**Background**
A company that leases service robots to hotels wants a delivery robot of its own. It takes meals, towels and parcels from reception to a guest's door and returns alone. The company's technicians keep the fleet running on site.

**Goals**
- One locked bay for 10 kg and a bag 200 wide, 250 deep and 230 mm high. Staff can open it when the battery is flat.
- 1.2 m/s on the level; 5° ramps, 10 mm door sills and 35 mm lift gaps, slowing if needed.
- 8 hours between charges at 60 W mean draw.
- Obstacles seen in a level plane over 220° ahead. It stops short of stairs from full speed at a floor friction of 0.4.
- No more than 20 N at the edge of a moving door.
- Within 1° of upright under a 50 N push at the screen, from any side.
- A 330 ml drink spilled in the bay reaches neither electronics nor floor, on ramps too.

**Constraints**
- At most 600 mm across when turning, 1,100 mm high and 55 kg empty.
- Indoor use on tile and carpet; wiped down daily.
- The fleet's docks charge 25.6 V packs at 5 A through two sprung contacts, 106 and 126 mm above the floor.
- An emergency stop in a standard 22 mm panel hole (IEC 60947-5-1) cuts every drive.
- One technician changes the battery with hand tools, leaving the upper covers on.
- 3,000 robots a year, at a works cost of about €3,000 each.
- The maker moulds plastics and works sheet metal. It has no welding shop and assembles by hand.

# The design

**What the brief amounts to**

I plan for 53 kg empty and 63 kg loaded. A 5° ramp then pulls back with 63 × 9.81 × sin 5° = 54 N, or 2.3 N m at each of two 170 mm wheels; rolling adds about 0.6 N m. Torque is easy. The hard cases are grip on sills, a tall body that guests lean on, and a door that opens beside people.

**Design decisions**

1. **Round body, wheels on its middle line.** It turns on the spot within its own outline. Car-type steering would need room to manoeuvre in lifts. The door faces backwards in travel, so hard braking throws a spill against the bay's closed wall.

2. **Rockers instead of a rigid base.** With fixed castors at both ends, a 10 mm sill under the leading pair would lift the axle by 10 × 208/348 = 6 mm, and the drive wheels would hang. Sprung wheels cure that, but their load doesn't grow with the payload. So each wheel shares a rocker with a leading castor, and a third castor stands behind.
   - The pivot is 79 mm ahead of the axle and 61 mm behind the castor's contact. With the motors' own weight, the drive wheels carry about 40% of the total, empty or loaded.
   - A 10 mm ridge under both drive wheels turns the rockers about 5° against the frame; they have 6.5° each way before rubber pads.
   - The rocker is milled from 20.6 mm aluminium, which houses two 9 mm bushes. About 190 N on each pivot presses them with 1 N/mm². One part serves both sides.

3. **Hub motors.** Geared motors with belts would take the battery's room. The hubs give 6 N m rated against 2.9 N m needed, and 15 N m peak. Flats on the axle, clamped by a steel cap, take the reaction.

4. **Plungers and ballast against nodding.** Pivots let the body tip forward. Without ballast the rear castor would carry about 103 N empty, so a push of 103 × 287/845 = 35 N at the screen would lift it. A sprung plunger under each rocker's tail adds 35 N × 127 mm = 4.4 N m, worth another 10 N for the pair. Stiffer springs would take load off the drive wheels at sills. So three steel plates, 6.9 kg together, are screwed under the middle of the base plate. Their weight acts 88 mm behind the pivots and adds 6.9 × 9.81 × 88/845 = 7 N. Dampers let the body down slowly.

5. **Plates and posts.** A welded frame is ruled out. Four laser-cut plates are joined by twelve posts of one 20 × 20 profile in three lengths. The two lower plates are steel and the two upper ones aluminium, which keeps weight low. The 6 kg battery lies between the wheels.

6. **A door that turns inside the shell.** A hinged door would swing some 300 mm into a corridor or a guest. A curved door about the body's own axis needs only a 3 mm gap at the reveals. It turns 95°, and its foot runs in a groove that keeps it from being pushed in.

7. **Worm motor with slip clutch.** A worm holds the door without power, but a 50 N shove at 200 mm puts 10 N m on a 3.5 N m gearbox. So the door's arm is clamped between two PTFE-faced washers: 2 × 900 N × 0.1 × 14.4 mm = 2.6 N m, or 13 N at the door. The nut is set by measuring that force. A sprung bolt locks the arm itself, so the clutch plays no part in security.

8. **One lidar.** Two would see all round, but the cost aim speaks against a second. One near the nose, behind a slot 297 to 334 mm up, sees about 265°. Posts and cables stand in its blind sector. A depth camera, ultrasonic sensors and a contact strip cover what the plane misses.

9. **Sensors for stairs.** Two beams meet the floor 820 mm ahead of the leading castors. Braking on 40% of the weight at friction 0.4 gives 1.57 m/s², so 0.46 m, plus 0.06 m for a 50 ms delay. Weight moving to the nose lengthens this to an estimated 0.6 m.

10. **Moulded ABS covers.** At 3,000 a year moulds pay, and ribs, bosses and snap hooks come with them. The upper shells part at the widest line, so each draws straight out. Snapped-on strips hide their screws. The skirt is separate, because the parts that need service lie behind it.

11. **A tub for the bay.** The liner has a 22 mm lip across its mouth and sealing screws in its floor. A gutter in the door's guide catches drips beyond the lip.

12. **Power and cables.** The pack holds 25.6 V × 25 Ah = 640 Wh. The stop button carries the coils of two relays in series, which feed wheels and door; the computer stays on. Motor leads hang in loops that follow the rockers. The trunk to the head climbs on the left, where the door never goes. Skirt sensors have plugs.

**Making**
- Plates and brackets: laser-cut, bent where needed; mild steel is coated or plated. Threads are tapped where the steel is thick enough for them; thinner or softer sheet gets clinch nuts.
- Posts: sawn and tapped. Pivot forks: sawn from channel, reamed in line.
- Pins, plungers, sleeves, spindle and bearing housing: turned.
- Covers, liner, door and guide: injection-moulded with draft. The flat lidar roof is die-cut, which saves a large mould.
- Bought: hub motors, castors, dampers, worm motor, lock, battery, driver, computer, screen and sensors.

**Assembly and service**
1. Forks, plungers and rockers with their motors go on the base plate; then posts, castors, ballast and dampers. Set the plungers' 1.5 mm gap on a level floor.
2. Servo driver, battery and power board.
3. Deck with computer, lidar and control board.
4. Bay floor and liner; top plate with bearing, lock and ceiling.
5. Door, clutch and motor.
6. Door-side shell, cap, lidar-side shell, strips.
7. Skirts last. They come off first for fuses, battery, driver and wheels.

**Check against the brief**
- Payload and bag: met. Spread over the bag's base, 98 N bends the liner's 3 mm floor between feet 190 mm apart with about 6 N/mm²; ABS yields near 40. At 200 mm width the bay is about 286 deep for 250, and 255 is clear above the lip for 230.
- Opening with a flat battery: missed for hotel staff, and slow for a technician. The release cord is behind the lidar-side shell. A keyed flap in that shell must give staff the cord. Its place clear of the camera pod, its lock and a cord end within reach have to be worked out.
- 1.2 m/s and 5° ramp: met on speed, as 200 rpm gives 1.78 m/s, and on torque, 2.9 of 6 N m; the ramp needs a friction of about 0.25. Carpet is to be tested.
- 10 mm sill: to be tested. I expect it to need a run-up at about 0.4 m/s; from a crawl, 7 mm is the estimate, so the drive control must back off and run at any sill that stops it. The estimate would be 8 mm without the ballast, which loads the castors more than the drive wheels.
- 35 mm gap: to be tested. A 75 mm castor sinks 4 mm.
- 8 hours: met at 60 W, 640/60 = 10.7 h. The 60 W itself is to be tested, with the wheel brakes in it, as they draw power while held open.
- 220° view: met, about 265°.
- Stopping at stairs: to be tested, 0.6 m estimated against 0.82 m.
- Door force: met by setting for a steady push, 13 N against 20 N. The first knock of the moving door is to be tested; above 20 N, the motor must run slower.
- 50 N push: to be tested. Empty and without ballast, I estimate 44 N toward the leading side and 49 N sideways. I chose grip at sills over stiffer plungers. The ballast brings the leading side to 44 + 7 = 51 N. It also puts 13 N more on each leading castor, and each newton of a sideways push takes 2.1 N off one of them, so sideways it is 49 + 13/2.1 = 55 N. The first is barely enough, and the plungers' gap alone can use 1.5/127 = 0.7° of the 1° allowed, so pushes from all round, slanting ones too, are to be measured. If one fails, the gap must be made smaller or stiffer plunger springs go in, and the sill be tried again.
- Spill: met standing and at steady speed. The tub holds nearly two litres level, and about half a litre on a 5° climb. Setting off uphill is to be tested, once the acceleration at which the tub still holds 330 ml is worked out and set as the drive's limit.
- Size: met, 533 mm swept of 600 and 995 mm high of 1,100. Mass: to be weighed. I estimate 53 kg with the ballast but without wheel brakes, which leaves 2 kg for the brakes.
- Dock contacts: met, at 106 and 126 mm. Emergency stop: met for the 22.5 mm hole, both wheels and the door; the bay's latch stays powered. Its supply must go through the relays too, unless the buyer, still to be asked, doesn't count it as a drive.
- Battery change: the upper covers stay on; handling to be tested. The skirt's lug screws are reached from below, but the robot can stay on its wheels. Their heads are 85 mm above the floor, so a flat ratchet with a 50 mm bit sits at 35 mm, and its handle comes out under the skirt's edge at 56 mm.
- Cost: not costed; quotes for parts and moulds, and the assembly time, have to be set against €3,000. The single lidar, shared parts and die-cut roof serve it.
- Other weak spots: there is no friction brake, so a robot stopped on a ramp creeps. The drive wheels must get spring-applied brakes that close without power and hold the loaded robot on 5°; they add cost and need a hand release. Only 11 mm is free between hub and rocker, so they must press on the tyres from above, where there is 90 mm up to the deck. The brake itself, a bracket that follows the rocker and the hand release have to be worked out. The door overlaps its frame but has no seal. Daily wiping isn't shown: the ABS must be tried with the hotels' cleaners, as some craze it, and the door's gap with a wet cloth; if water gets in, it needs a lip seal.

The model that follows doesn't yet have the wheel brakes or the keyed flap. The brakes and the push tests hold up its release, as people could be hurt; the flap must be settled before the shell's mould is ordered.

design.py (build123d, millimetres) builds the pieces and their assembly, and ends with product, the parts list, where each made piece names the folder of its shop programs. Its other words: bodies: what moves as one, the first standing still; joins: how the copies of a body hold; joints: a tree, each at 0 in the pose drawn; after: joints that move first; flexible: thin and springy; stops: copies that meet at the end of a range; loops: pins that close a linkage; followers: pushed along until they touch; rolls: how it runs on the floor; springs: their two ends; cables: drawn only; order: each copy with the way it comes from, and how far; show: about six seconds of the product at work; along: threaded on before the wire is fixed; carries: the load of its use; yearly: how many are made in a year; spec: the ratings, loads, sizes and flows of such a product; drives: what moves each axis; tools: tool points with their payload; harnesses: wires and cables with their ends, holds and runs, cut to length. Part 1 of 4:

FILE: design.py
"""Hotel delivery robot: two hub-motor wheels, each on a rocker with a leading castor, a third castor behind, and one bay behind a door that turns away inside the shell.

The door faces -y; the lidar side, +y, leads in travel. Covers have their origin where the upright middle axis meets the floor.
"""

import functools
import math

from build123d import *


UP, DOWN = (Align.CENTER, Align.CENTER, Align.MIN), (Align.CENTER, Align.CENTER, Align.MAX)
FAR = 1200  # beyond every piece
SIDES = (-1, 1)  # left, right


def sin(angle):
    return math.sin(math.radians(angle))


def cos(angle):
    return math.cos(math.radians(angle))


def tan(angle):
    return math.tan(math.radians(angle))


def polar(radius, angle):
    return radius * cos(angle), radius * sin(angle)


def corners(across, along, at=(0, 0)):
    return [(at[0] + i * across / 2, at[1] + j * along / 2) for j in SIDES for i in SIDES]


# Stock and holes
THICK_T, PLATE_T, BAR_T, SHEET_T, THIN_T = 7.94, 6.35, 4.76, 3.04, 1.52
CLEAR = {3: 3.4, 4: 4.5, 5: 5.5, 6: 6.6, 10: 10.5}
PITCH = {3: 0.5, 4: 0.7, 5: 0.8, 6: 1, 10: 1.5}
CLINCH = {3: 4.2, 4: 5.4}  # holes for self-clinching nuts and standoffs
INSERT_HOLE, INSERT_BOSS = 5.6, 11  # for M4 heat-set inserts, 6.3 across the knurl
PILOT, PILOT_CLEAR, BOSS_D = 2.8, 3.9, 7.4  # for 3.5 mm thread-forming screws
SMALL_PILOT, SMALL_CLEAR, SMALL_BOSS_D = 2.3, 3.2, 6  # for 2.9 mm ones
WALL, DRAFT = 3, 1

# Skin: one arc from the band to the rim, turned about the middle axis
WAIST_R, WAIST_Z, FLARE_R = 215, 610, 2650
SKIRT_R, SKIRT_Z, SKIRT_KNEE = 260, 56, 94
BAND_Z, BAND_TOP, BAND_T = 266, 285, 2
RIM_Z, RIM_TILT, RIM_R = 913, 4.3, 233
TOP_Z, TOP_TILT = 965, 13
PAD_W, PAD_FOOT_W, PAD_Z, PAD_TOP = 96, 122, 136, 143  # raised pad in the middle of each skirt half
SONAR_X, SONAR_Z, SONAR_D = 28, 188, 18
SKIRT_FLANGE_R, SKIRT_GAP, SKIRT_RIB_ANGLES = 208, 0.5, (-80, -44, -18, 18, 44, 80)
LUG_R, LUG_ANGLE, LUG_W, LUG_T, LUG_H, LUG_BOSS = 228, 55, 46, 3.6, 18, 7
SKIRT_SEAM_ZS, SKIRT_SEAM_T = (108, 178, 248), 4  # pairs of screws that join the skirt's halves, and the wall there
BUMPER_Z, BUMPER_H, BUMPER_T, BUMPER_ARC, BUMPER_FEED, BUMPER_HOLE = 75, 20, 6, 142, -13, 9  # one contact strip round the nose of the leading skirt
SLOT_Z, SLOT_TOP, SLOT_END = 297, 334, -36  # lidar slot
REVEAL_Y, SILL_Z, SILL_TOP, SILL_CORNER, JAMB_LAND = -155, 560, 582, 14, 2.2
STOP_Z, STOP_HOLE, COLLAR_D, COLLAR_FLOOR_D, COLLAR_Y, COLLAR_DEEP, COLLAR_T = 433, 22.5, 68, 52, -219, 28, 2
STRIP_W, STRIP_Z, STRIP_TOP, STRIP_CORNER, STRIP_SEAT, STRIP_T = 52, 442, 837, 14, 1.2, 1.6
SEAM_Y, SEAM_ZS, SEAM_PAD, SEAM_SINK = 13, (524, 790), 4.3, 1.2  # screws under the flank strips
STRIP_PLAY, STRIP_SHRINK = 0.3, 0.5  # round the strip in its seat, and more at each end for its shrinkage
TONGUE_ZS = {-1: (354, 690), 1: (410, 610, 862)}  # by the side of y = 0 that their shell is on
TONGUE_L, TONGUE_T, TONGUE_H, TONGUE_PITCH = 6, 1.5, 3.5, 10
HOOK_ROWS = [(12, 476), (7, 575), (7, 720), (12, 828)]  # y, z: the flank strips' pairs of snap hooks, which grip across the seam
HOOK_W, HOOK_T, HOOK_BARB, HOOK_FLOAT = 7, 1, 0.5, 1.2  # they float up and down in their slots
HOOK_NOSE, HOOK_PLAY = 1.5, 0.15  # from the barb to the tip, and the room past the barb
HOOK_RIB_H, HOOK_RIB_T, HOOK_RIB_PITCH = 0.8, 1.5, 4
FOOT_X, FOOT_Y, FOOT_Z, FOOT_PEG = 45, -218, 276, 5  # pegs that set the door shell's foot in the deck
NOTCH_TOP, NOTCH_FOOT = (150, 932), (223, 811)  # y, z of the flat under the visor
BUTTON_Z, BUTTON_Y, BUTTON_DISH, BUTTON_HOLE = 500, 212, 34, 19.5  # on/off button
CAP_FOOT = [(0, -180), (171, -155), (RIM_R, 0), (180, 149), (0, 234)]  # x, y of the right half, from the door side round
CAP_EAVE, CAP_EAVE_H = [(0, -175), (168, -152), (RIM_R - 2.5, 0), (178, 147), (0, 231.5)], (23, 18, 15, 15, 13)
CAP_PANEL = [(0, -156), (140, -132), (138, 0), (110, 88), (0, 134)]
CAP_BLEND, DOOR_BLEND = 10, 8
FLUTES, FLUTE_PITCH, FLUTE_W, FLUTE_X, FLUTE_DEEP = 15, 8, 3, (156, 196), 0.8  # a field on each side facet of the cap
LENS_H, LENS_ANGLES = 12, (-40, 35)  # shoulder lights
LENS_CENTRE, LENS_FOOT_R, LENS_TOP_R = (2.7, 3.3), 231.2, 228  # in the rim's plane: the circle of the cap's right side
LENS_LAND, LENS_LAP, LENS_RIB, LENS_DRAFT, LENS_GAP = 2, 3, 1.6, 4.5, 0.2  # the rebate of the cap that the lens is glued into, and its room over the shells
SCREEN_W, SCREEN_H, SCREEN_Y, GLASS_T, MODULE = 230, 136, -18, 2, (212, 118, 12)
GRILLE_D, GRILLE_Y, GRILLE_T, SOUND_HOLE = 44, 90, 0.91, 25
SPEAKER_Z, SPEAKER_PITCH, DUCT_BORE, DUCT_T, DUCT_GAP, GASKET_T = 968, 33, 33.5, 1.5, 1, 1.5  # the duct squeezes the gasket by a third
MEMBRANE_D, MEMBRANE_T = 32, 0.2  # under the grille: it passes sound and keeps spills out
CAP_LEG_X, CAP_LEG_Y, CAP_LEG_W, CAP_LEG_Z, CAP_LEG_TOP = 73, 138, 34, 882, 962  # brackets between cap and top plate
CAP_INSERTS = corners(2 * CAP_LEG_X, 20, (0, CAP_LEG_Y - 22))
LINTEL_Z, LINTEL_T, LINTEL_ARM_R, LINTEL_END = 904.5, 2.5, 202, 118
LINTEL_SEATS = [(side * x, y, LINTEL_Z + LINTEL_T + up) for side in SIDES for x, y, up in ((150, -135, 0), (210, -20, 6), (196, 79, 14))]  # under the cap's bosses
SPIGOT_R, SPIGOT_Z, SPIGOT_PLAY, LEDGE_L, CAP_SLIDE = 222, 891, 0.3, 18, 12  # the lintel's rim inside the shells
SOFFIT_Z, SOFFIT_Y, SOFFIT_T, POD_W, POD_SCREWS = 931.5, 149, 2.5, 116, [(-105, 172), (105, 172)]
CAMERA_AT, CAMERA_DIP, CAMERA, CAMERA_SCREW_X = (0, 210, 907), 37, (90, 25, 25), 12  # middle of the pod's window
CAMERA_HANG_Z, CAMERA_HANGERS = 948, [(-54, 180), (54, 180)]

# Frame
BASE_Z, BASE_R = 87, 245
BASE_TOP = BASE_Z + PLATE_T
DECK_TOP, DECK_R = BAND_Z - WALL, 232
DECK_Z = DECK_TOP - SHEET_T
FLOOR_TOP, FLOOR_R = 550, 200
FLOOR_Z = FLOOR_TOP - BAR_T
HEAD_TOP, HEAD_R = 866, 167
HEAD_Z = HEAD_TOP - SHEET_T
POST = 20
BASE_POSTS, WAIST_POSTS, BAY_POSTS = corners(210, 210), [(-140, -85), (140, -85), (-55, 52), (55, 52)], corners(316, 84)
GROMMET_D, DECK_GROMMETS, TRUNK_AT = 35, [(-108, -146), (108, -146)], (-164, 0)

# Running gear. The body stands on the two rockers' pivots and the rear castor: whatever the load, the drive wheels carry about 40% of the weight, the leading castors 36% and the rear one 24%.
# Preloaded plungers under the rockers' tails hold the body against nodding, with 9 to 13 N m together; more would cost the wheels their grip at a sill.
# Their gap leaves the wheels the full load on a level floor. Dampers let the body down again
WHEEL_D, WHEEL_W, TRACK = 170, 45, 380
AXLE_Z, AXLE_D, AXLE_FLATS = WHEEL_D / 2, 16, 14
ARM_X, ARM_W, PIVOT_Y, PIVOT_Z, PIVOT_D, BUSH_D, SWING = 145, 20.6, 79, 116, 10, 12, 6.5
ARM_UNDER, CLAMP_Y, CLAMP_GAP = 78.5, 15, 0.5
STOP_PAD_YS, STOP_PAD_D, STOP_PAD_H = (41, 120), 16, 5  # under each rocker
BUSH_L, BUSH_FLANGE = 9, 1
PLUNGER_Y, PLUNGER_STROKE, PLUNGER_GAP, PLUNGER_HEAD_D, PLUNGER_HEAD = -48, 14, 1.5, 18, 4
PLUNGER_Z = BASE_TOP + BUSH_FLANGE  # its bush's flange lies on the base plate, and carries the spring and the end of the stroke
SPRING_D, SPRING_WIRE, SPRING_COILS, SPRING_FREE, SPRING_L = 17, 1.4, 8.5, 62, 33  # 35 N as fitted
TAIL_Z, TAIL_TOP, ADJUSTER_L = 135, 149, 25  # the rocker's tail, and its screw that sets the plunger's gap
DAMPER_FOOT, DAMPER_TOP_Z, DAMPER_EYE_D, DAMPER_EYE_W, DAMPER_PIN = (162, 119), 222, 14, 10, 8  # y, z on the rocker's nose, and the height on the leading post
FORK_W, FORK_H, FORK_L, FORK_T, FORK_SCREW_Y = 35, 34, 38, 6, 11
CASTOR_D, CASTOR_W, CASTOR_TREAD, CASTOR_TRAIL = 75, 62, 21.5, 22
CASTOR_X, CASTOR_Y, NOSE_SCREW, CASTOR_BAY = 85, 162, 11, (33, 134)  # the leading pair, and the inner corner of its room in the base plate
CASTORS = [(0, -186), (-CASTOR_X, CASTOR_Y), (CASTOR_X, CASTOR_Y)]
BALLAST_COUNT, BALLAST_X, BALLAST_YS, BALLAST_BAY = 3, 122, (-97, 82), (74, 34)  # plates between the castors' sweeps, and the inner corner of the motor cables' room in them

# Bay and door
DOOR_Z, DOOR_FOOT_R, DOOR_EAVE, DOOR_BROW, DOOR_CROWN = 556, 195.5, (213, 878), (198, 893), (174, 895)  # r, z
DOOR_ARC, DOOR_OPEN, DOOR_GAP, DOOR_OVERRUN = 98, 95, 3, 1
DOOR_LINE_Z, DOOR_LINE_W, DOOR_LINE_DEEP = 600, 2.4, 0.7  # groove across the door, over the sill
DOOR_BOSSES, HANGER_Y, HANGER_W, HANGER_Z = corners(60, 24, (0, 846)), -192, 84, 879  # x, z
HANGER_HUB, HANGER_ROOT, BUFFER_D, BUFFER_H, BUFFER_REACH = 25, HANGER_Y + 20, 15, 20, 140
GUIDE_ENDS, GUTTER_R, GUIDE_H, GUIDE_SCREW_R, GUIDE_SCREW_ANGLES = (-142, 57), 207, 13, 180, (-126, -92, -58, -27, 7, 41)
FASCIA_R, FASCIA_ARC, FASCIA_GAP, WING_ANGLE = 171.5, 134, 1.5, -143  # wall over the doorway, parted only for the hanger
CEILING_Z, CEILING_T, CEILING_SCREWS = 853.5, 2.5, [*corners(236, 160), (0, -150), (0, 150)]
LINER_Z, LINER_LIP, LINER_R, LINER_HALF, LINER_FEET = 565, 590, 175, 136, [*corners(170, 190), (0, -30), (0, 50)]
LINER_MOUTH = [(189, 540), (191, LINER_LIP), (202, 800), (205, 870)]  # r, z: just inside the door
LINER_NOTCH = [(186, 815), (184, 870)]  # r, z: on the right, where the hanger passes
HOUSING_Z, HOUSING_H, HOUSING_D, HOUSING_FLANGE, HOUSING_SCREWS = 853, 20, 30, 4, [polar(22, angle) for angle in (90, 210, 330)]
SPINDLE_D, HUB_D, HUB_PITCH, HUB_FLATS, HUB_TOP, SET_SCREW, SET_SCREW_Z = 8, 20, 1, 18, 901, 5, 896.5
# Slip clutch: a disc spring presses the hanger between two thrust washers with about 900 N. Its nut is set for 2.6 N m, which is 13 N at the door
WASHER_D, WASHER_T, CLUTCH_D, DISC_D, DISC_BORE, DISC_T, DISC_H, CLUTCH_NUT_D, CLUTCH_NUT_H = 36, 1.5, 42, 40, 20.4, 1, 1.6, 32, 6  # the disc is 2.3 high when free
WASHER_ZS = (HANGER_Z - WASHER_T, HANGER_Z + SHEET_T)
CLUTCH_Z = WASHER_ZS[1] + WASHER_T
# The lock's bolt stands in a hook of the hanger, which pushes it back as the door shuts. A cord draws it by hand, once the lidar shell is off
LOCK_AT, LOCK, LOCK_HOLES, LOCK_FOOT_T, BOLT, BOLT_THROW = (-51, -86), (27, 42, 28), corners(34, 28, (0, 21)), 1.5, 10, 10  # x, y of the middle of its front
CATCH_W, CATCH_PLAY, CATCH_CLEAR = 14, 0.6, 3  # the hook, its play on the bolt, and its room before the lock's front and the bolt's tip
MOTOR_Z, MOTOR_SCREWS, MOTOR_LEG_Y, MOTOR_FEET = 905, corners(30, 48, (0, 11)), 56, [(-24, 80), (24, 80)]
END_SWITCHES, END_SWITCH_HOLES = [(-68, -106, 180), (103, 41, 90)], [(14, -5), (14, 5)]  # x, y, heading for shut and open
HEAD_TIES = corners(80, 20, (0, 111))  # each between two holes in the top plate
LAMP_Y, LAMP_L, LAMP_HOLE, LAMP_HOLE_D = 100, 220, (-100, 100), 12

# Electrics
BATTERY, STRAP_Y, STRAP_X, BATTERY_PAD, BATTERY_LIP = (140, 200, 130), 58, 84, 2, 24
CARRIER_SCREWS = [(-76, 120), (76, 120)]
DRIVER, DRIVER_AT, DRIVER_HOLES, DRIVER_LIFT = (150, 97, 31), (0, -164), (140, 70), 15
COMPUTER, COMPUTER_AT, COMPUTER_HOLES = (140, 110, 45), (0, -32), (110, 124)
LIDAR_AT, LIDAR_D, LIDAR_HOLES = (0, 175), 56, (70, 44)
TRAY_APEX, TRAY_FEET, ROOF_SCREWS = (36, 128), [(-178, -16), (178, -16), (-34, 108), (34, 108)], [(-200, -25), (200, -25), (-105, 56), (105, 56), (0, 118)]
FAN_AT, FAN_PITCH = (122, -34), 50
DROP_FRONT, DROP_REAR = (96, 156), (138, -90)  # x, y of the right brackets' bends
FRONT_TILT, REAR_TILT, FRONT_SPLAY = 74, 60, 10  # beams from the plumb line, and outward from straight ahead
DROP_PITCH, DROP_W, DROP_FOOT, DROP_REACH, DROP_SCREWS = 30, 42, 22, 24, [(-11, 15), (11, 15)]
CHARGE_W, CHARGE_Y, CHARGE_DEEP, CHARGE_TOP, CHARGE_SCREWS = 80, 250.5, 28, 134, [(-21, 233), (21, 233)]
CONTACT_L, CONTACT_H, CONTACT_ZS, CONTACT_X, TERMINAL_X = 70, 10, (106, 126), 27, 14  # over the bumper, in the pad of the leading skirt
GLOW_R, GLOW_GAP, GLOW_FEED, GLOW_HOLE, BASE_HOLE_D = 240, 92, -62, (98, -182), 16
BOARD_T, BOARD_LIFT, BOARD_CORNER, BOARD_HOLE = 1.6, 10, 3, 3.2
POWER_BOARD, POWER_AT, MAIN_FUSE_AT = (130, 100), (0, 158), (-16.5, -25)
CONTROL_BOARD, CONTROL_AT = (120, 64), (0, -164)
HEAD_BOARD, HEAD_AT = (76, 96), (-92, 12)
BOARD_EDGE = 5  # from a board's edge to its holes
LINK_PINS = ("AUX", "VSW", "+12V", "COIL", "CANH", "GND", "GND", "+12V", "DOOR", "CANL")  # power board to control board
CAN_PORT = ("+12V", "GND", "CANH", "CANL")  # computer
SENSOR_PORT = ("+12V_F", *CAN_PORT[1:])
TRUNK_PINS = ("DOOR", "+12V", "CANH", "GND", "GND", "CANL")  # control board to head board
BUS_PORT = ("GND", "CANH", "CANL")  # servo driver, battery
DOOR_MOTOR_PINS = ("MOTOR_A", "+3V3", "ENC_A", "ENC_B", "GND", "MOTOR_B")


def skin_r(z):
    return WAIST_R + FLARE_R - math.sqrt(FLARE_R**2 - (z - WAIST_Z) ** 2)


def skirt_r(z):
    return SKIRT_R + (skin_r(BAND_Z) - SKIRT_R) * (z - SKIRT_KNEE) / (BAND_Z - SKIRT_KNEE)


def door_r(z):
    return DOOR_FOOT_R + (DOOR_EAVE[0] - DOOR_FOOT_R) * (z - DOOR_Z) / (DOOR_EAVE[1] - DOOR_Z)


def seam_x(z):
    """The flat inside the shells that a seam screw pulls on."""
    return round(skin_r(z) - STRIP_SEAT - SEAM_PAD, 1)


def on_skirt(x, z):
    """A pair of places on the outside of the skirt's -y half."""
    return [Rot(0, 0, side * math.degrees(math.asin(x / skirt_r(z)))) * Location((0, -skirt_r(z), z), (90 - SKIRT_LEAN, 0, 0)) for side in SIDES]


def board_holes(size, at=(0, 0)):
    return corners(size[0] - 2 * BOARD_EDGE, size[1] - 2 * BOARD_EDGE, at)


RIM = Location((0, 0, RIM_Z), (RIM_TILT, 0, 0))
SCREEN = Location((0, SCREEN_Y, TOP_Z + SCREEN_Y * tan(TOP_TILT)), (TOP_TILT, 0, 0))
GRILLE = Location((0, GRILLE_Y, TOP_Z + GRILLE_Y * tan(TOP_TILT)), (TOP_TILT, 0, 0))
WINDOW = Location(CAMERA_AT, (-90 - CAMERA_DIP, 0, 0))  # z looks out of the camera pod
SKIRT_LEAN = math.degrees(math.atan2(SKIRT_R - skin_r(BAND_Z), BAND_Z - SKIRT_KNEE))
SONARS = on_skirt(SONAR_X, SONAR_Z)
SKIRT_SEAMS = [Rot(0, 0, turn) * Location((skirt_r(z) - SKIRT_SEAM_T, 0, z), (0, 90 - SKIRT_LEAN, 90)) for turn in (180, 0) for z in SKIRT_SEAM_ZS]  # on the flats inside; z points out
BUMPER_LEAD = Rot(0, 0, BUMPER_FEED) * Location((0, -SKIRT_R - (SKIRT_KNEE - BUMPER_Z) * tan(DRAFT), BUMPER_Z), (90, 0, 0))


def drop_flange(tilt):
    return Rot(-tilt, 0, 0) * Pos(0, -DROP_REACH, 0)


# The front drop sensors see the floor 820 ahead of the leading castors and outside the tyres' tracks. With 50 ms of delay, a stop from 1.2 m/s takes 605 at friction 0.4 and 760 at 0.3.
# The rear ones see it 135 behind the rear castor, for reversing at 0.3 m/s
DROP_BRACKETS = [Location((side * DROP_FRONT[0], DROP_FRONT[1], DECK_Z), (0, 180, side * FRONT_SPLAY)) for side in SIDES] + [Pos(side * DROP_REAR[0], DROP_REAR[1], BASE_TOP) for side in SIDES]
DROP_SENSORS = [place * drop_flange(FRONT_TILT) * Rot(0, 180, 0) for place in DROP_BRACKETS[:2]] + [place * drop_flange(REAR_TILT) * Pos(0, 0, SHEET_T) for place in DROP_BRACKETS[2:]]  # they look along -z


def beam_at(sensor, z):
    """x, y of a drop sensor's beam at that height."""
    plane = Plane(sensor)
    return tuple(plane.origin + plane.z_dir * ((z - plane.origin.Z) / plane.z_dir.Z))[:2]


DROP_WINDOW_Z = min(range(SKIRT_KNEE, BAND_Z), key=lambda z: abs(math.hypot(*beam_at(DROP_SENSORS[0], z)) + WALL / 2 - skirt_r(z)))
DROP_WINDOWS = on_skirt(beam_at(DROP_SENSORS[1], DROP_WINDOW_Z)[0], DROP_WINDOW_Z)


# ---------------------------------------------------------------- Bodies that pieces are cut from


def turned(points, arc=360, start=0):
    """The outline (r, z) turned about z."""
    with BuildPart() as body:
        with BuildSketch(Plane.XZ.rotated((0, 0, start))):
            Polygon(*points, align=None)
        revolve(axis=Axis.Z, revolution_arc=arc)
    return body.part


def block(x0=-FAR, x1=FAR, y0=-FAR, y1=FAR, z0=-FAR, z1=FAR):
    return Solid.make_box(x1 - x0, y1 - y0, z1 - z0, Plane((x0, y0, z0)))


def prism(points, plane, start, end):
    """The outline on the plane, from start to end along its normal."""
    with BuildPart() as body:
        with BuildSketch(plane.offset(start)):
            Polygon(*points, align=None)
        extrude(amount=end - start, dir=plane.z_dir)
    return body.part


def peg(d, length, draft=DRAFT / 2):
    """A boss or core pin: d across at z = 0, wider by its draft toward z = length (narrower if the draft is negative)."""
    return Solid.make_cone(d / 2, d / 2 + length * tan(draft), length)


def tapered(*outlines):
    """A ruled body through outlines of points."""
    return Solid.make_loft([Wire.make_polygon(points) for points in outlines], ruled=True)


def fin(angle, r0, r1, root_z, tip_z, thickness):
    """An upright wall along the radius at that angle, drafted from its root to its tip."""
    less = abs(tip_z - root_z) * tan(0.6)
    outlines = [[(r0 + d, -t, z), (r1 - d, -t, z), (r1 - d, t, z), (r0 + d, t, z)] for z, d, t in ((root_z, 0, thickness / 2), (tip_z, less, thickness / 2 - less))]
    return tapered(*outlines).rotate(Axis.Z, angle)


def countersinks(places):
    """For ISO 10642 M4."""
    hole = turned([(0, -9), (CLEAR[4] / 2, -9), (CLEAR[4] / 2, -2.25), (4.5, 0), (6, 1.5), (0, 1.5)])
    return [place * hole for place in places]


@functools.cache
def skin(inset=0, foot=(), z0=BAND_Z - 10, z1=960):
    """All that lies inset or more under the skin; foot: points (r, z) that continue it below z0."""
    with BuildPart() as body:
        with BuildSketch(Plane.XZ):
            with BuildLine():
                low, middle, high = [(skin_r(z) - inset, z) for z in (z0, (z0 + z1) / 2, z1)]
                ThreePointArc(low, middle, high)
                Polyline(high, (0, z1), (0, foot[0][1] if foot else z0), *foot, low)
            make_face()
        revolve(axis=Axis.Z)
    return body.part


def stepped_skin(inset, step, z0):
    """The skin with the seat of the band set in at its foot."""
    seat = BAND_T + inset * (WALL - 0.5) / WALL
    return skin(inset, ((skin_r(z0) - seat, z0), (skin_r(BAND_TOP) - seat, BAND_TOP + step / 3)), BAND_TOP + step)


# ---------------------------------------------------------------- Covers


def skirt_body(inset=0, z0=SKIRT_Z, z1=BAND_Z):
    """The skirt as a solid, with the pad on its -y side."""
    foot, top = SKIRT_R + (SKIRT_KNEE - z0) * tan(DRAFT) - inset, z1 - inset
    with BuildPart() as body:
        add(turned([(0, z0), (foot, z0), (SKIRT_R - inset, SKIRT_KNEE), (skirt_r(top) - inset, top), (0, top)], start=90))
        brow = SKIRT_R - (PAD_Z - SKIRT_KNEE) * tan(DRAFT) - inset
        ring = turned([(200, SKIRT_KNEE), (SKIRT_R - inset, SKIRT_KNEE), (brow, PAD_Z - inset / 3), (skirt_r(PAD_TOP) - inset - 1, PAD_TOP - inset / 3), (200, PAD_TOP)], start=90)
        foot_x, top_x = PAD_FOOT_W / 2 - inset, PAD_W / 2 - inset
        add(ring & prism([(-foot_x, SKIRT_KNEE - 1), (foot_x, SKIRT_KNEE - 1), (top_x, PAD_TOP + 1), (-top_x, PAD_TOP + 1)], Plane.XZ, 0, FAR))
    return body.part


def contact_windows(more=0):
    """In the pad, for the charging contacts"""
    with BuildPart() as windows:
        with BuildSketch(Plane.XZ.offset(CHARGE_Y)):
            with Locations(*[(0, z) for z in CONTACT_ZS]):
                RectangleRounded(CONTACT_L + 3 + 2 * more, CONTACT_H + 2.5 + 2 * more, 4 + more)
        extrude(amount=20, taper=-DRAFT)
    return windows.part


def skirt_room():
    """The inside of the skirt, with a flat along each seam."""
    right = [(skirt_r(z) - SKIRT_SEAM_T, z) for z in (SKIRT_Z - 2, BAND_Z)]
    return skirt_body(WALL, SKIRT_Z - 1) & prism(right + [(-x, z) for x, z in right[::-1]], Plane.XZ, -FAR, FAR)


def skirt_screws(way):
    """The heads of the seam screws of the half on that side of y = 0."""
    places = [seam * Pos(side * SEAM_Y, 0, SKIRT_SEAM_T - 0.7) for seam in SKIRT_SEAMS for side in SIDES]
    return [place for place in places if place.position.Y * way > 0]


@functools.cache
def skirt_moulding(leading):
    with BuildPart() as skirt:
        add(skirt_body())
        add(skirt_room(), mode=Mode.SUBTRACT)
        for angle in SKIRT_RIB_ANGLES:  # ribs that pass a knock on to the base plate
            rib = tapered(*[[(-t, -r0, z), (t, -r0, z), (t, -r1, z), (-t, -r1, z)] for t, r0, r1, z in ((0.55, BASE_R + 1, SKIRT_R - 1, BASE_Z), (1.25, skirt_r(165) - 6, skirt_r(165) - 1.5, 165), (1.7, skirt_r(215) - 2.5, skirt_r(215) - 1.5, 215))])
            add(rib.rotate(Axis.Z, angle))
        add(block(y0=0), mode=Mode.SUBTRACT)
        with BuildSketch(Plane.XY.offset(DECK_TOP - 1)):  # what stays is the flange that lies on the deck
            Circle(SKIRT_FLANGE_R)
            if not leading:  # for the deck's tab
                Rectangle(2 * FOOT_X + 30, 2 * (2 - FOOT_Y))
        extrude(amount=WALL + 2, mode=Mode.SUBTRACT)
        add(block(z0=BAND_Z - SKIRT_GAP), mode=Mode.SUBTRACT)  # it slides out from under the band
        if leading:
            add(contact_windows(), mode=Mode.SUBTRACT)
    return skirt.part


def skirt_holes(leading):
    """Places by diameter: for the sonars, and in the leading half for the drop sensors' windows and the bumper's lead."""
    return {SONAR_D: SONARS + DROP_WINDOWS, BUMPER_HOLE: [BUMPER_LEAD]} if leading else {SONAR_D: SONARS}


def skirt_half(leading):
    with BuildPart() as skirt:
        add(skirt_moulding(leading))
        for d, places in skirt_holes(leading).items():
            with Locations(*places):
                Cylinder(d / 2, 4 * WALL, mode=Mode.SUBTRACT)
        add(countersinks(skirt_screws(-1)), mode=Mode.SUBTRACT)
    return skirt.part


def make_door_skirt():
    return skirt_half(False)


def make_lidar_skirt():
    return skirt_half(True)


def make_skirt_lug():
    """Bonded into the skirt, and screwed to the base plate from below"""
    foot, top, wall = BASE_TOP + LUG_T, BASE_TOP + LUG_H, SKIRT_R - WALL
    back = skirt_r(top) - WALL
    with BuildPart() as lug:
        add(turned([(LUG_R - 8, BASE_TOP), (wall, BASE_TOP), (wall, SKIRT_KNEE), (back, top), (back - 1.8, top), (back - 2.2, foot), (LUG_R - 7.8, foot)], 20, -10))
        low, high = LUG_W / 2, LUG_W / 2 - (LUG_H + 2) * tan(DRAFT)
        add(prism([(-low, BASE_TOP - 1), (low, BASE_TOP - 1), (high, top + 1), (-high, top + 1)], Plane.YZ, 0, FAR), mode=Mode.INTERSECT)
        add(Location((LUG_R, 0, foot + LUG_BOSS), (180, 0, 0)) * peg(INSERT_BOSS, LUG_BOSS + 1, DRAFT))
        add(prism([(-1.1, foot - 1), (1.1, foot - 1), (0.9, foot + 6), (-0.9, foot + 6)], Plane.YZ, LUG_R, back - 1))
        add(Pos(LUG_R, 0, BASE_TOP) * peg(INSERT_HOLE, LUG_H, -DRAFT / 2), mode=Mode.SUBTRACT)
    return lug.part


def make_band():
    z0, z1 = BAND_Z + 0.2, BAND_TOP - 0.2
    with BuildPart() as band:
        add(turned([(skin_r(z0) - BAND_T, z0), (skin_r(z0) + 0.4, z0), (skin_r(z1) + 0.4, z1), (skin_r(z1) - BAND_T, z1)], 179.9, 180.05))
    return band.part


def doorway(inset=0):
    """What the flat cut for the door takes from the body, down to the sloping sill."""
    outer, inner = (skin_r(SILL_Z), SILL_Z), (door_r(SILL_TOP) + DOOR_GAP, SILL_TOP)
    run, rise = outer[0] - inner[0], inner[1] - outer[1]
    drop = inset * math.hypot(run, rise) / run
    with BuildPart() as cut:
        add(turned([(outer[0] + run, outer[1] - rise - drop), (300, outer[1] - rise - drop), (300, FAR), (inner[0] - run, FAR), (inner[0] - run, inner[1] + rise - drop)], start=90))
        add(block(y0=REVEAL_Y + inset), mode=Mode.SUBTRACT)
        fillet([edge for edge in cut.faces().filter_by(GeomType.CONE).edges() if edge.geom_type != GeomType.CIRCLE], SILL_CORNER + inset)
    return cut.part


def jamb_lands():
    """What blunts the edges of the two reveals that the door passes."""
    def outline(y, more):
        heights = (SILL_TOP + SILL_CORNER, (SILL_TOP + RIM_Z) / 2, RIM_Z)
        right = [(math.sqrt((door_r(z) + DOOR_GAP) ** 2 - REVEAL_Y**2) + JAMB_LAND + more, y, z) for z in heights]
        left = [(-x, y, z) for x, y, z in right]
        run_out = [(side * (right[0][0] - 3 * JAMB_LAND), y, SILL_TOP + 4) for side in SIDES]
        return Wire([Edge.make_three_point_arc(*right), Edge.make_line(right[2], left[2]), Edge.make_three_point_arc(*left[::-1]), *Wire.make_polygon([left[0], *run_out, right[0]], close=False).edges()])

    return Solid.make_loft([outline(REVEAL_Y - 4, 0.4), outline(REVEAL_Y + 4, -0.4)], ruled=True)


def door_room(more=0):
    """The room in which the door turns."""
    return turned([(0, DOOR_Z), (door_r(DOOR_Z) + DOOR_GAP + more, DOOR_Z), (door_r(960) + DOOR_GAP + more, 960), (0, 960)], start=90)


def stop_well(more=0, out=12):
    """The cone in which the stop button is sunk, along z from its floor."""
    slope = (COLLAR_D - COLLAR_FLOOR_D) / 2 / COLLAR_DEEP
    return turned([(0, -more), (COLLAR_FLOOR_D / 2 + more * (1 - slope), -more), (COLLAR_D / 2 + more + out * slope, COLLAR_DEEP + out), (0, COLLAR_DEEP + out)])


WELL = Location((0, COLLAR_Y + COLLAR_DEEP, STOP_Z), (90, 0, 0))
DISH = Location((0, BUTTON_Y, BUTTON_Z), (-90, 0, 0))


def strip_outline(side, more=0, longer=0):
    with BuildPart() as body:
        with BuildSketch(Plane.YZ.offset(side * 190)):
            with Locations((0, (STRIP_Z + STRIP_TOP) / 2)):
                RectangleRounded(STRIP_W + 2 * more, STRIP_TOP - STRIP_Z + 2 * (more + longer), STRIP_CORNER + more)
        extrude(amount=side * 120)
    return body.part


def seam_pads(way):
    """Flats behind the seam screws and the strips' hooks, in the shell on that side of y = 0."""
    def outline(side, z, y):
        lean = (SEAM_Y + 5 - y) * tan(0.6)
        return [(side * x, way * y, z + up * (11 - lean)) for x, up in ((seam_x(z) + lean, -1), (300, -1), (300, 1), (seam_x(z) + lean, 1))]

    return [tapered(outline(side, z, -1), outline(side, z, 60)) & skin(WALL - 0.7) for side in SIDES for z in (*SEAM_ZS, *[z for _, z in HOOK_ROWS])]


def seam_tongues(way):
    """Ribs of the shell on that side of y = 0, in threes, whose ends lie behind the other shell's edge and keep the seam flush."""
    def outline(side, z, y):
        lean = (y + TONGUE_L) * tan(0.55)
        inner = [(side * (skin_r(z) - WALL - TONGUE_H - lean), way * y, z + up * (TONGUE_T / 2 + lean)) for up in SIDES]
        return inner + [(side * 300, v, w) for _, v, w in inner[::-1]]

    beyond = block(y1=0) if way > 0 else block(y0=0)
    other_wall = beyond - skin(WALL + 0.15)
    heights = [z + step * TONGUE_PITCH for z in TONGUE_ZS[way] for step in (-1, 0, 1)]
    return [(tapered(outline(side, z, -TONGUE_L), outline(side, z, 50)) & skin(WALL - 0.7)) - other_wall for side in SIDES for z in heights]


def hook_ribs(way):
    """Two on the flat behind each hook. Its barb catches on them, so its arm is long enough to bend"""
    def outline(side, row, z, y):
        lean = (SEAM_Y + 5 - y) * tan(0.6)
        crest = seam_x(row) - HOOK_RIB_H + lean
        return [(side * x, way * y, z + up * (HOOK_RIB_T / 2 - lean)) for x, up in ((crest, -1), (300, -1), (300, 1), (crest, 1))]

    ribs = [(side, row, row + up * HOOK_RIB_PITCH / 2) for side in SIDES for _, row in HOOK_ROWS for up in SIDES]
    return [tapered(outline(*rib, -0.5), outline(*rib, 50)) & skin(WALL - 0.4) for rib in ribs]


def hook_places(side, ways=SIDES):
    """Where the hooks of that flank's strip catch behind the shells: z points out, x the way of the barb."""
    return [Location(Plane((side * (seam_x(z) - HOOK_RIB_H), way * y, z), (0, -way, 0), (side, 0, 0))) for y, z in HOOK_ROWS for way in ways]


def hook_slots(side, way, more=0):
    def outline(z):
        wider = more + z * tan(DRAFT)
        back, half = -HOOK_T - 2 * HOOK_BARB - wider, HOOK_W / 2 + HOOK_FLOAT + wider
        return [(back, -half, z), (wider, -half, z), (wider, half, z), (back, half, z)]

    return [place * tapered(outline(-0.5), outline(8)) for place in hook_places(side, [way])]


def seam_screws(way):
    return [Location((side * (seam_x(z) + SEAM_PAD - SEAM_SINK), way * SEAM_Y, z), (0, side * 90, 0)) for z in SEAM_ZS for side in SIDES]


def strip_seats():
    return [strip_outline(side, STRIP_PLAY, STRIP_SHRINK) - skin(STRIP_SEAT) for side in SIDES]


def seam_holes(way):
    return countersinks(seam_screws(way)) + [slot for side in SIDES for slot in hook_slots(side, way)]


def door_shell_body(inset):
    with BuildPart() as body:
        add(stepped_skin(inset, 2 * inset + 0.3, BAND_Z - 3 * inset))
        add(doorway(inset), mode=Mode.SUBTRACT)
        add(WELL * stop_well(inset), mode=Mode.SUBTRACT)
    return body.part


def lidar_slot_end():
    return prism([(SLOT_END, SLOT_Z + 0.3), (1, SLOT_Z - 0.1), (1, SLOT_TOP + 0.1), (SLOT_END, SLOT_TOP - 0.3)], Plane.YZ, -FAR, FAR)


FOOT_SEATS = [Location((side * FOOT_X, FOOT_Y, FOOT_Z), (90, 0, 0)) for side in SIDES]


def cap_ledges():
    """Behind the top of each reveal; the lintel's rim slides under them."""
    y, z, run = REVEAL_Y + WALL - 1, SPIGOT_Z + LINTEL_T, LEDGE_L
    wedge = prism([(y, z), (y + run, z + run * tan(RIM_TILT)), (y + run, z + WALL - run * tan(DRAFT)), (y, z + WALL)], Plane.YZ, -FAR, FAR)
    return (wedge & skin(WALL - 0.7)) - Solid.make_cylinder(SPIGOT_R + 0.6, FAR)


@functools.cache
def make_door_shell():
    with BuildPart() as shell:
        add(door_shell_body(0))
        add(door_shell_body(WALL), mode=Mode.SUBTRACT)
        add(door_room(), mode=Mode.SUBTRACT)
        add(jamb_lands(), mode=Mode.SUBTRACT)
        add(seam_pads(-1))
        add(hook_ribs(-1))
        add(block(y0=0), mode=Mode.SUBTRACT)
        add(seam_tongues(-1))
        add(cap_ledges())
        add(RIM * block(z0=0), mode=Mode.SUBTRACT)
        add(lidar_slot_end(), mode=Mode.SUBTRACT)
        for seat in FOOT_SEATS:  # cored from behind the band
            add(seat * peg(14, 20, DRAFT) & skin(BAND_T + 1))
            add(seat * Pos(0, 0, WALL) * peg(9, 20, DRAFT), mode=Mode.SUBTRACT)
            add(seat * turned([(0, 0), (FOOT_PEG / 2, 0), (FOOT_PEG / 2 - 0.05, -4), (FOOT_PEG / 2 - 1, -6), (0, -6)]))
        with Locations(WELL):
            Cylinder(STOP_HOLE / 2, 3 * WALL, mode=Mode.SUBTRACT)  # IEC 60947-5-1 panel hole
        add(strip_seats(), mode=Mode.SUBTRACT)
        add(seam_holes(-1), mode=Mode.SUBTRACT)
    return shell.part


def notch(inset=0):
    """What the flat under the visor takes from the body."""
    (y0, z0), (y1, z1) = NOTCH_FOOT, NOTCH_TOP
    back = inset * math.hypot(y1 - y0, z1 - z0) / (z1 - z0)
    return prism([(2 * y0 - y1 - back, 2 * z0 - z1), (400, 2 * z1 - z0), (2 * y1 - y0 - back, 2 * z1 - z0)], Plane.YZ, -FAR, FAR)


def lidar_shell_body(inset):
    with BuildPart() as body:
        add(skin(inset))
        add(notch(inset), mode=Mode.SUBTRACT)
        add(DISH * Pos(0, 0, -inset) * peg(BUTTON_DISH + 1.2 * inset, 16, 30), mode=Mode.SUBTRACT)
    return body.part


@functools.cache
def make_lidar_shell():
    with BuildPart() as shell:
        add(lidar_shell_body(0))
        add(lidar_shell_body(WALL), mode=Mode.SUBTRACT)
        add(seam_pads(1))
        add(hook_ribs(1))
        add(block(y1=0), mode=Mode.SUBTRACT)
        add(seam_tongues(1))
        add(block(z1=SLOT_TOP), mode=Mode.SUBTRACT)
        add(RIM * block(z0=0), mode=Mode.SUBTRACT)
        with Locations(DISH):
            Cylinder(BUTTON_HOLE / 2, 3 * WALL, mode=Mode.SUBTRACT)
        add(strip_seats(), mode=Mode.SUBTRACT)
        add(seam_holes(1), mode=Mode.SUBTRACT)
    return shell.part


def make_flank_strip():
    with BuildPart() as strip:
        add(strip_outline(-1))
        add(skin(STRIP_SEAT - STRIP_T), mode=Mode.INTERSECT)
        add(skin(STRIP_SEAT), mode=Mode.SUBTRACT)
        root = HOOK_PLAY + HOOK_RIB_H + SEAM_PAD + STRIP_T / 3
        hook = prism([(0, root), (0, 0), (HOOK_BARB, 0), (HOOK_BARB, -0.4), (-0.15, -HOOK_NOSE), (0.1 - HOOK_T, -HOOK_NOSE), (-HOOK_T, root)], Plane.XZ, -HOOK_W / 2, HOOK_W / 2)
        add([place * Pos(0, 0, -HOOK_PLAY) * hook for place in hook_places(-1)])
        middle = (STRIP_Z + STRIP_TOP) / 2
        add(block(y1=1.2 - STRIP_W / 2, z0=middle - 5, z1=middle + 5), mode=Mode.SUBTRACT)  # a blade that enters this notch and lifts the edge spreads the hooks
    return strip.part


def make_stop_collar():
    with BuildPart() as collar:
        add(Pos(0, 0, -0.15) * stop_well(-0.15, 0))
        add(stop_well(-COLLAR_T), mode=Mode.SUBTRACT)
        Cylinder(STOP_HOLE / 2, 4 * COLLAR_T, mode=Mode.SUBTRACT)  # IEC 60947-5-1 panel hole
    return collar.part


def cap_outline(front, corner, side, rear_corner, rear):
    """Four arcs through the middle of the door side, the right corners, the right side and the middle of the lidar side."""
    def left(p):
        return -p[0], p[1], p[2]

    arcs = [(left(corner), front, corner), (corner, side, rear_corner), (rear_corner, rear, left(rear_corner)), (left(rear_corner), left(side), left(corner))]
    return Wire([Edge.make_three_point_arc(*arc) for arc in arcs])


@functools.cache
def cap_body(inset=0, below=0):
    """The cap as a solid: a low wall on the rim, four facets, and the sloping panel of the screen."""
    def moved(points, by):
        ways = [(0, 1), (-0.55, 0.85), (-1, 0), (-0.78, -0.63), (0, -1)]
        return [(x + by * u, y + by * v) for (x, y), (u, v) in zip(points, ways)]

    foot = [(x, y, RIM_Z + y * tan(RIM_TILT) - below) for x, y in moved(CAP_FOOT, inset - below / 8)]
    eave = [(x, y, RIM_Z + y * tan(RIM_TILT) + h - inset * 0.7) for (x, y), h in zip(moved(CAP_EAVE, inset * 0.9), CAP_EAVE_H)]
    top = [(x, y, TOP_Z + y * tan(TOP_TILT) - inset / cos(TOP_TILT)) for x, y in moved(CAP_PANEL, inset / 4)]
    body = Solid.make_loft([cap_outline(*points) for points in (foot, eave, top)], ruled=True)
    rim = body.faces().sort_by(SortBy.AREA)[-1].edges()
    return body.fillet(CAP_BLEND - inset, [edge for edge in body.edges() if edge not in rim])


def lens_place(side):
    return RIM * Pos(side * LENS_CENTRE[0], LENS_CENTRE[1]) * Rot(0, 0, LENS_ANGLES[0] if side > 0 else 180 - LENS_ANGLES[1])


LENS_ARC = LENS_ANGLES[1] - LENS_ANGLES[0]
LENS_BACK = [(LENS_FOOT_R - WALL, LENS_GAP), (LENS_TOP_R - LENS_LAND - LENS_LAP * tan(LENS_DRAFT), LENS_H - LENS_LAP), (LENS_TOP_R - LENS_LAND, LENS_H)]  # r, z
CAP_SEATS = [Location((side * CAP_LEG_X + way * CAP_LEG_W / 4, CAP_LEG_Y, CAP_LEG_Z), (-90, 0, 0)) for side in SIDES for way in SIDES]  # on the top plate's tabs
SPEAKER_SCREWS = corners(SPEAKER_PITCH, SPEAKER_PITCH, (0, GRILLE_Y))


def lens_notches():
    notch = turned([(RIM_R - 12, -2), (RIM_R + 9, -2), (RIM_R + 9, LENS_H), (RIM_R - 12, LENS_H)], LENS_ARC + 0.2, -0.1)
    return [lens_place(side) * notch for side in SIDES]


def lens_ribs():
    """Behind the top of each lens: they locate it, and carry the glue round a corner"""
    (r, z), corner, rise = *LENS_BACK[1:], 14
    rib = turned([(r - LENS_RIB, z), (r, z), corner, (corner[0], z + rise), (r - LENS_RIB - rise * tan(LENS_DRAFT), z + rise)], LENS_ARC - 1, 0.5)
    return [lens_place(side) * rib & cap_body(WALL / 2, 1) for side in SIDES]


def sound_duct():
    """From the loudspeaker's gasket up to the grille, so that the cap is its baffle"""
    return Pos(0, GRILLE_Y, SPEAKER_Z + DUCT_GAP) * (peg(DUCT_BORE + 2 * DUCT_T, 30, DRAFT) - peg(DUCT_BORE, 30, -DRAFT)) & cap_body(WALL / 2, 1)


def cap_openings():
    """Seats of the screen glass, the grille and its membrane, and the windows under them."""
    with BuildPart() as cuts:
        with BuildSketch(Plane(SCREEN).offset(-GLASS_T + 0.5)):
            RectangleRounded(SCREEN_W + 0.4, SCREEN_H + 0.4, 6)
        extrude(amount=4, taper=-15)
        with BuildSketch(Plane.XY.offset(TOP_Z - 50)):
            with Locations((0, SCREEN_Y + 1.5)):
                RectangleRounded(MODULE[0] + 2, MODULE[1] + 2, 2)
        extrude(amount=100)
        add(GRILLE * Pos(0, 0, -GRILLE_T) * peg(GRILLE_D + 0.4, 4, 15))
        add(GRILLE * Pos(0, 0, -GRILLE_T - MEMBRANE_T) * peg(MEMBRANE_D + 0.6, 1, 15))
        with Locations((0, GRILLE_Y, TOP_Z)):
            Cylinder(SOUND_HOLE / 2, 50, align=UP)
    return cuts.part


def cap_flutes():
    with BuildPart() as flutes:
        with BuildSketch(Plane.XY.offset(RIM_Z + LENS_H)):
            with GridLocations(sum(FLUTE_X), FLUTE_PITCH, 2, FLUTES):
                Rectangle(FLUTE_X[1] - FLUTE_X[0], FLUTE_W)
        extrude(amount=70)
        add(Pos(0, 0, -FLUTE_DEEP) * cap_body(), mode=Mode.SUBTRACT)
    return flutes.part


@functools.cache
def make_cap():
    bosses = [
        (CAP_INSERTS, CAP_LEG_TOP, INSERT_BOSS, INSERT_HOLE), (SPEAKER_SCREWS, SPEAKER_Z, SMALL_BOSS_D, SMALL_PILOT), (POD_SCREWS, SOFFIT_Z + SOFFIT_T, BOSS_D, PILOT),
        (CAMERA_HANGERS, CAMERA_HANG_Z, BOSS_D, PILOT), *[([(x, y)], z, BOSS_D, PILOT) for x, y, z in LINTEL_SEATS],
    ]
    with BuildPart() as cap:
        add(cap_body())
        add(cap_body(WALL, 1), mode=Mode.SUBTRACT)
        add(lens_notches(), mode=Mode.SUBTRACT)
        add(lens_ribs())
        add(sound_duct())
        for places, z, outside, bore in bosses:
            for x, y in places:
                boss = Pos(x, y, z) * peg(outside, 70) & cap_body(WALL / 2, 1)
                add(boss)
                add(Pos(x, y, z) * peg(bore, boss.bounding_box().size.Z - 4, -0.25 if bore < 3 else -0.55), mode=Mode.SUBTRACT)
        add(cap_openings(), mode=Mode.SUBTRACT)
        add(cap_flutes(), mode=Mode.SUBTRACT)
    return cap.part


def fascia(root_z, tip_z):
    """The upper or the lower part of the wall over the doorway, drafted from its root to its tip."""
    less, inner, end = abs(tip_z - root_z) * tan(0.6), FASCIA_R - LINTEL_T, -FASCIA_R * cos(FASCIA_ARC / 2)
    wall = turned([(inner, root_z), (FASCIA_R, root_z), (FASCIA_R - less, tip_z), (inner + less, tip_z)], start=90)
    return wall & prism([(-FAR, 2 * root_z - tip_z), (end + less, 2 * root_z - tip_z), (end - 2 * less, 2 * tip_z - root_z), (-FAR, 2 * tip_z - root_z)], Plane.YZ, -FAR, FAR)


def make_lintel():
    """A horseshoe under the cap: it shuts the head off from the doorway, and its rim locates the tops of both shells"""
    top, slit, inner = LINTEL_Z + LINTEL_T, HANGER_Z + SHEET_T + FASCIA_GAP, SPIGOT_R - LINTEL_T
    rim = skin_r(SPIGOT_Z) - WALL - SPIGOT_PLAY
    with BuildPart() as lintel:
        add(turned([(FASCIA_R - 6, LINTEL_Z), (inner - 0.3, LINTEL_Z), (inner, SPIGOT_Z), (rim - 0.6, SPIGOT_Z), (rim, SPIGOT_Z + 0.6), (rim, SPIGOT_Z + LINTEL_T), (SPIGOT_R, SPIGOT_Z + LINTEL_T), (SPIGOT_R - 0.3, top), (FASCIA_R - 6, top)], start=90))
        with BuildSketch(Plane.XY.offset(SPIGOT_Z)):
            Circle(LINTEL_ARM_R)
            with Locations((0, -60)):
                Rectangle(FAR, FAR, align=(Align.CENTER, Align.MAX), mode=Mode.SUBTRACT)
        extrude(amount=30, mode=Mode.SUBTRACT)
        add(Solid.make_loft([lintel_outline(SPIGOT_Z - 1, 0), lintel_outline(top + 1, 0.3)], ruled=True), mode=Mode.INTERSECT)
        add(fascia(LINTEL_Z, slit))
        add(fin(WING_ANGLE, FASCIA_R - 1.5, inner - 2, LINTEL_Z, slit, LINTEL_T))
        for x, y, z in LINTEL_SEATS:
            if z > top:
                add(Location((x, y, z), (180, 0, 0)) * peg(13, z - top, DRAFT))
                add(Location((x, y, z - LINTEL_T), (180, 0, 0)) * peg(8.6, z - top, DRAFT), mode=Mode.SUBTRACT)
        with Locations(*LINTEL_SEATS):
            Cylinder(PILOT_CLEAR / 2, 3 * LINTEL_T, mode=Mode.SUBTRACT)
    return lintel.part


def lintel_outline(z, less):
    """Just inside the cap's brow and the reveals."""
    front, jamb, back = CAP_FOOT[0][1] + WALL + 3 + less, REVEAL_Y + WALL + 0.5 + less, LINTEL_END - less
    right = [(151 - less, jamb - 3.5, z), (151 - less, jamb, z), (300, jamb, z), (300, back, z)]
    left = [(-x, y, z) for x, y, _ in right]
    return Wire([Edge.make_three_point_arc(left[0], (0, front, z), right[0]), *Wire.make_polygon(right + left[::-1], close=False).edges()])

def make_cap_bracket():
    y, top = CAP_LEG_Y + SHEET_T / 2, CAP_LEG_TOP - SHEET_T / 2
    with BuildPart() as bracket:
        add(bent([(CAP_INSERTS[0][1] - 8, top), (y, top), (y, CAP_LEG_Z - 9)], SHEET_T, SHEET_T, Plane.YZ, CAP_LEG_W))
        with Locations(*[(0, v, top) for _, v in CAP_INSERTS[::2]], *[Pos(-CAP_LEG_X) * seat for seat in CAP_SEATS[2:]]):
            Cylinder(CLEAR[4] / 2, 3 * SHEET_T, mode=Mode.SUBTRACT)
    return bracket.part


def make_shoulder_lens():
    with BuildPart() as lens:
        add(turned([(LENS_FOOT_R, LENS_GAP), (LENS_TOP_R, LENS_H), *LENS_BACK[::-1]], LENS_ARC))
    return lens.part


def make_grille():
    with BuildPart() as grille:
        with BuildSketch():
            Circle(GRILLE_D / 2)
            with Locations((0, 0), *[polar(5.4 * ring, 60 * k / ring) for ring in (1, 2) for k in range(6 * ring)]):
                Circle(1.7, mode=Mode.SUBTRACT)
        extrude(amount=GRILLE_T)
    return grille.part


def pod_body(inset=0):
    """The wedge that hangs under the visor."""
    with BuildPart() as body:
        add(prism([(inset - POD_W / 2 + 6, 860), (POD_W / 2 - 6 - inset, 860), (POD_W / 2 - inset, SOFFIT_Z + 1 + inset), (inset - POD_W / 2, SOFFIT_Z + 1 + inset)], Plane.XZ, -SOFFIT_Y, -FAR))
        add(WINDOW * block(y1=CAMERA[1] / 2 + 4 - inset, z1=-inset), mode=Mode.INTERSECT)
        add(Pos(0, 0, 860) * peg(2 * (RIM_R - 12 - inset), 90, 2), mode=Mode.INTERSECT)
    return body.part


def make_camera_pod():
    """Closes the visor from below and hoods the depth camera"""
    with BuildPart() as pod:
        with BuildSketch(Plane.XY.offset(SOFFIT_Z)):
            Circle(RIM_R - 6)
            with Locations((0, SOFFIT_Y)):
                Rectangle(FAR, FAR, align=(Align.CENTER, Align.MAX), mode=Mode.SUBTRACT)
            Rectangle(330, FAR, mode=Mode.INTERSECT)
            with Locations(*POD_SCREWS):
                Circle(PILOT_CLEAR / 2, mode=Mode.SUBTRACT)
        extrude(amount=SOFFIT_T)
        add(pod_body())
        add(pod_body(SOFFIT_T), mode=Mode.SUBTRACT)
        with BuildSketch(Plane(Pos(0, 0, -6) * WINDOW)):
            RectangleRounded(CAMERA[0] - 8, CAMERA[1] - 3, 5)
        extrude(amount=12, dir=(0, 0, 1), mode=Mode.SUBTRACT)
    return pod.part


def tray_vee(inset, z):
    """The outline of the lidar's blind sector at that height."""
    inset += (z - SLOT_Z) * tan(DRAFT)
    (x, y), end = TRAY_APEX, skin_r(SLOT_Z) - 5
    slope = (y - SLOT_END) / (end - x)
    drop = inset * math.hypot(1, slope)
    half = [(300, -300), (300, y - drop - (300 - x) * slope), (x - (drop - inset) / slope, y - inset)]
    return [(u, v, z) for u, v in half] + [(-u, v, z) for u, v in half[::-1]]


def blind_sector(inset, z0=BAND_Z - 20, z1=SLOT_TOP + 20):
    return tapered(tray_vee(inset, z0), tray_vee(inset, z1))


def tray_body(inset, z0):
    """The lidar tray's rim and floor as a solid; it ends at the seam, where the door shell begins."""
    with BuildPart() as body:
        add(skin(inset * 4 / WALL, (), z0) if inset else stepped_skin(0, 0.3, z0))
        add(block(y1=-inset), mode=Mode.SUBTRACT)
        add(block(z0=SLOT_Z - inset), mode=Mode.SUBTRACT)
    return body.part


TRAY_R = round(skin_r(SLOT_TOP) - WALL - 1)  # where the tray and its roof lie inside the shells


@functools.cache
def make_lidar_tray():
    with BuildPart() as tray:
        add(tray_body(0, BAND_Z))
        add(tray_body(WALL, BAND_Z - 1), mode=Mode.SUBTRACT)
        with Locations((0, 0, SLOT_Z)):
            Cylinder(skin_r(SLOT_Z) - WALL - 0.6, WALL, align=DOWN)
        add(blind_sector(30), mode=Mode.SUBTRACT)
        wall = blind_sector(0, SLOT_Z - 1, SLOT_TOP) - tapered(tray_vee(WALL + 0.2, SLOT_Z - 2), tray_vee(WALL - 1.2, SLOT_TOP + 1))
        add(wall & Pos(0, 0, SLOT_Z - 2) * peg(2 * TRAY_R + 7, 42, -5.5))
        for x, y in TRAY_FEET:  # wells for the screws into the deck
            add(Pos(x, y, DECK_TOP) * peg(14, SLOT_Z - DECK_TOP - 1, DRAFT))
            add(Pos(x, y, DECK_TOP + WALL) * peg(9.5, 40, DRAFT), mode=Mode.SUBTRACT)
        with Locations(*[(x, y, DECK_TOP) for x, y in TRAY_FEET]):
            Cylinder(CLEAR[4] / 2, 3 * WALL, mode=Mode.SUBTRACT)
        for x, y in ROOF_SCREWS:
            add(Location((x, y, SLOT_TOP), (180, 0, 0)) * peg(BOSS_D, SLOT_TOP - SLOT_Z + 1))
            add(Location((x, y, SLOT_TOP), (180, 0, 0)) * peg(PILOT, 12, -0.25), mode=Mode.SUBTRACT)
            add(Pos(x, y, SLOT_Z - WALL) * peg(3.8, 25, -0.5), mode=Mode.SUBTRACT)
        with Locations((*LIDAR_AT, SLOT_Z)):
            Cylinder(LIDAR_D / 2 + 1.5, 3 * WALL, mode=Mode.SUBTRACT)
    return tray.part


ROOF_T = 2


def make_lidar_roof():
    with BuildPart() as roof:
        with BuildSketch():
            Circle(TRAY_R)
            Polygon(*[p[:2] for p in tray_vee(18, SLOT_Z)], align=None, mode=Mode.SUBTRACT)
            with Locations(*ROOF_SCREWS):
                Circle(PILOT_CLEAR / 2, mode=Mode.SUBTRACT)
        extrude(amount=ROOF_T)
    return roof.part


def door_section(inset):
    """The door's line (r, z) from its foot to its crown."""
    return [(DOOR_FOOT_R - inset, DOOR_Z), (DOOR_EAVE[0] - inset, DOOR_EAVE[1] - 0.4 * inset), (DOOR_BROW[0] - 0.45 * inset, DOOR_BROW[1] - inset), (DOOR_CROWN[0], DOOR_CROWN[1] - inset)]


def door_body(inset):
    line = door_section(inset)
    return turned([(0, DOOR_Z), *line, (0, line[-1][1])], start=90)


@functools.cache
def make_door():
    with BuildPart() as door:
        with BuildSketch(Plane.XZ.rotated((0, 0, -90 - DOOR_ARC / 2))) as section:
            Polygon(*door_section(0), *door_section(WALL)[::-1], align=None)
            for inset in (0, WALL):
                fillet([section.vertices().sort_by_distance((*corner, 0))[0] for corner in door_section(inset)[1:3]], DOOR_BLEND - inset)
        revolve(axis=Axis.Z, revolution_arc=DOOR_ARC)
        add(turned([(door_r(DOOR_LINE_Z) + out * DOOR_LINE_DEEP, DOOR_LINE_Z + up * DOOR_LINE_W) for out, up in ((-1, 0), (1, -1), (1, 1))], start=90), mode=Mode.SUBTRACT)
        for x, z in DOOR_BOSSES:
            seat = Location((x, HANGER_Y, z), (90, 0, 0))
            add(seat * peg(BOSS_D, 25) & door_body(WALL / 2))
            add(seat * peg(PILOT, 13.5, -0.25), mode=Mode.SUBTRACT)
    return door.part


def liner_body(inset, z1=CEILING_Z - 0.5):
    """The bay as a solid, run out toward the door."""
    def outline(z):
        radius, half = (size - inset + (z - LINER_Z) * tan(DRAFT) for size in (LINER_R, LINER_HALF))
        y = math.sqrt(radius**2 - half**2)
        return Wire([Edge.make_three_point_arc((half, y, z), (0, radius, z), (-half, y, z)), *Wire.make_polygon([(-half, y, z), (-half, -260, z), (half, -260, z), (half, y, z)], close=False).edges()])

    return Solid.make_loft([outline(LINER_Z + inset), outline(z1)], ruled=True)


def liner_mouth():
    (r, z), (low_r, low_z), top = LINER_MOUTH[-2], LINER_NOTCH[0], LINER_MOUTH[-1][1]
    hanger_way = turned([(2 * r - low_r, 2 * z - low_z), *LINER_NOTCH, (230, top)], 80, -90)
    return turned([(0, LINER_MOUTH[0][1]), *LINER_MOUTH, (0, top)], start=90) - hanger_way


def liner_lip(more=0):
    """All that lies behind the inner face of the lip across the bay's mouth."""
    (r0, z0), (r1, z1) = LINER_MOUTH[:2]
    return turned([(r0 - WALL + more, z0), (300, z0), (300, z1 - more), (r1 - WALL + more, z1 - more)], 140, -160)


@functools.cache
def make_liner():
    """The bay's tub: behind its lip it holds two litres of spill, and half a litre at 1 m/s2"""
    with BuildPart() as liner:
        add(liner_body(0))
        add(liner_body(WALL, HEAD_TOP) - liner_lip(), mode=Mode.SUBTRACT)
        add(liner_mouth(), mode=Mode.INTERSECT)
        for x, y in LINER_FEET:
            add(Pos(x, y, FLOOR_TOP) * peg(16, LINER_Z - FLOOR_TOP + 1, 2))
            add(Pos(x, y, FLOOR_TOP + WALL) * peg(11, 40, 2), mode=Mode.SUBTRACT)
        with Locations(*[(x, y, FLOOR_TOP) for x, y in LINER_FEET]):
            Cylinder(CLEAR[4] / 2, 3 * WALL, mode=Mode.SUBTRACT)
    return liner.part
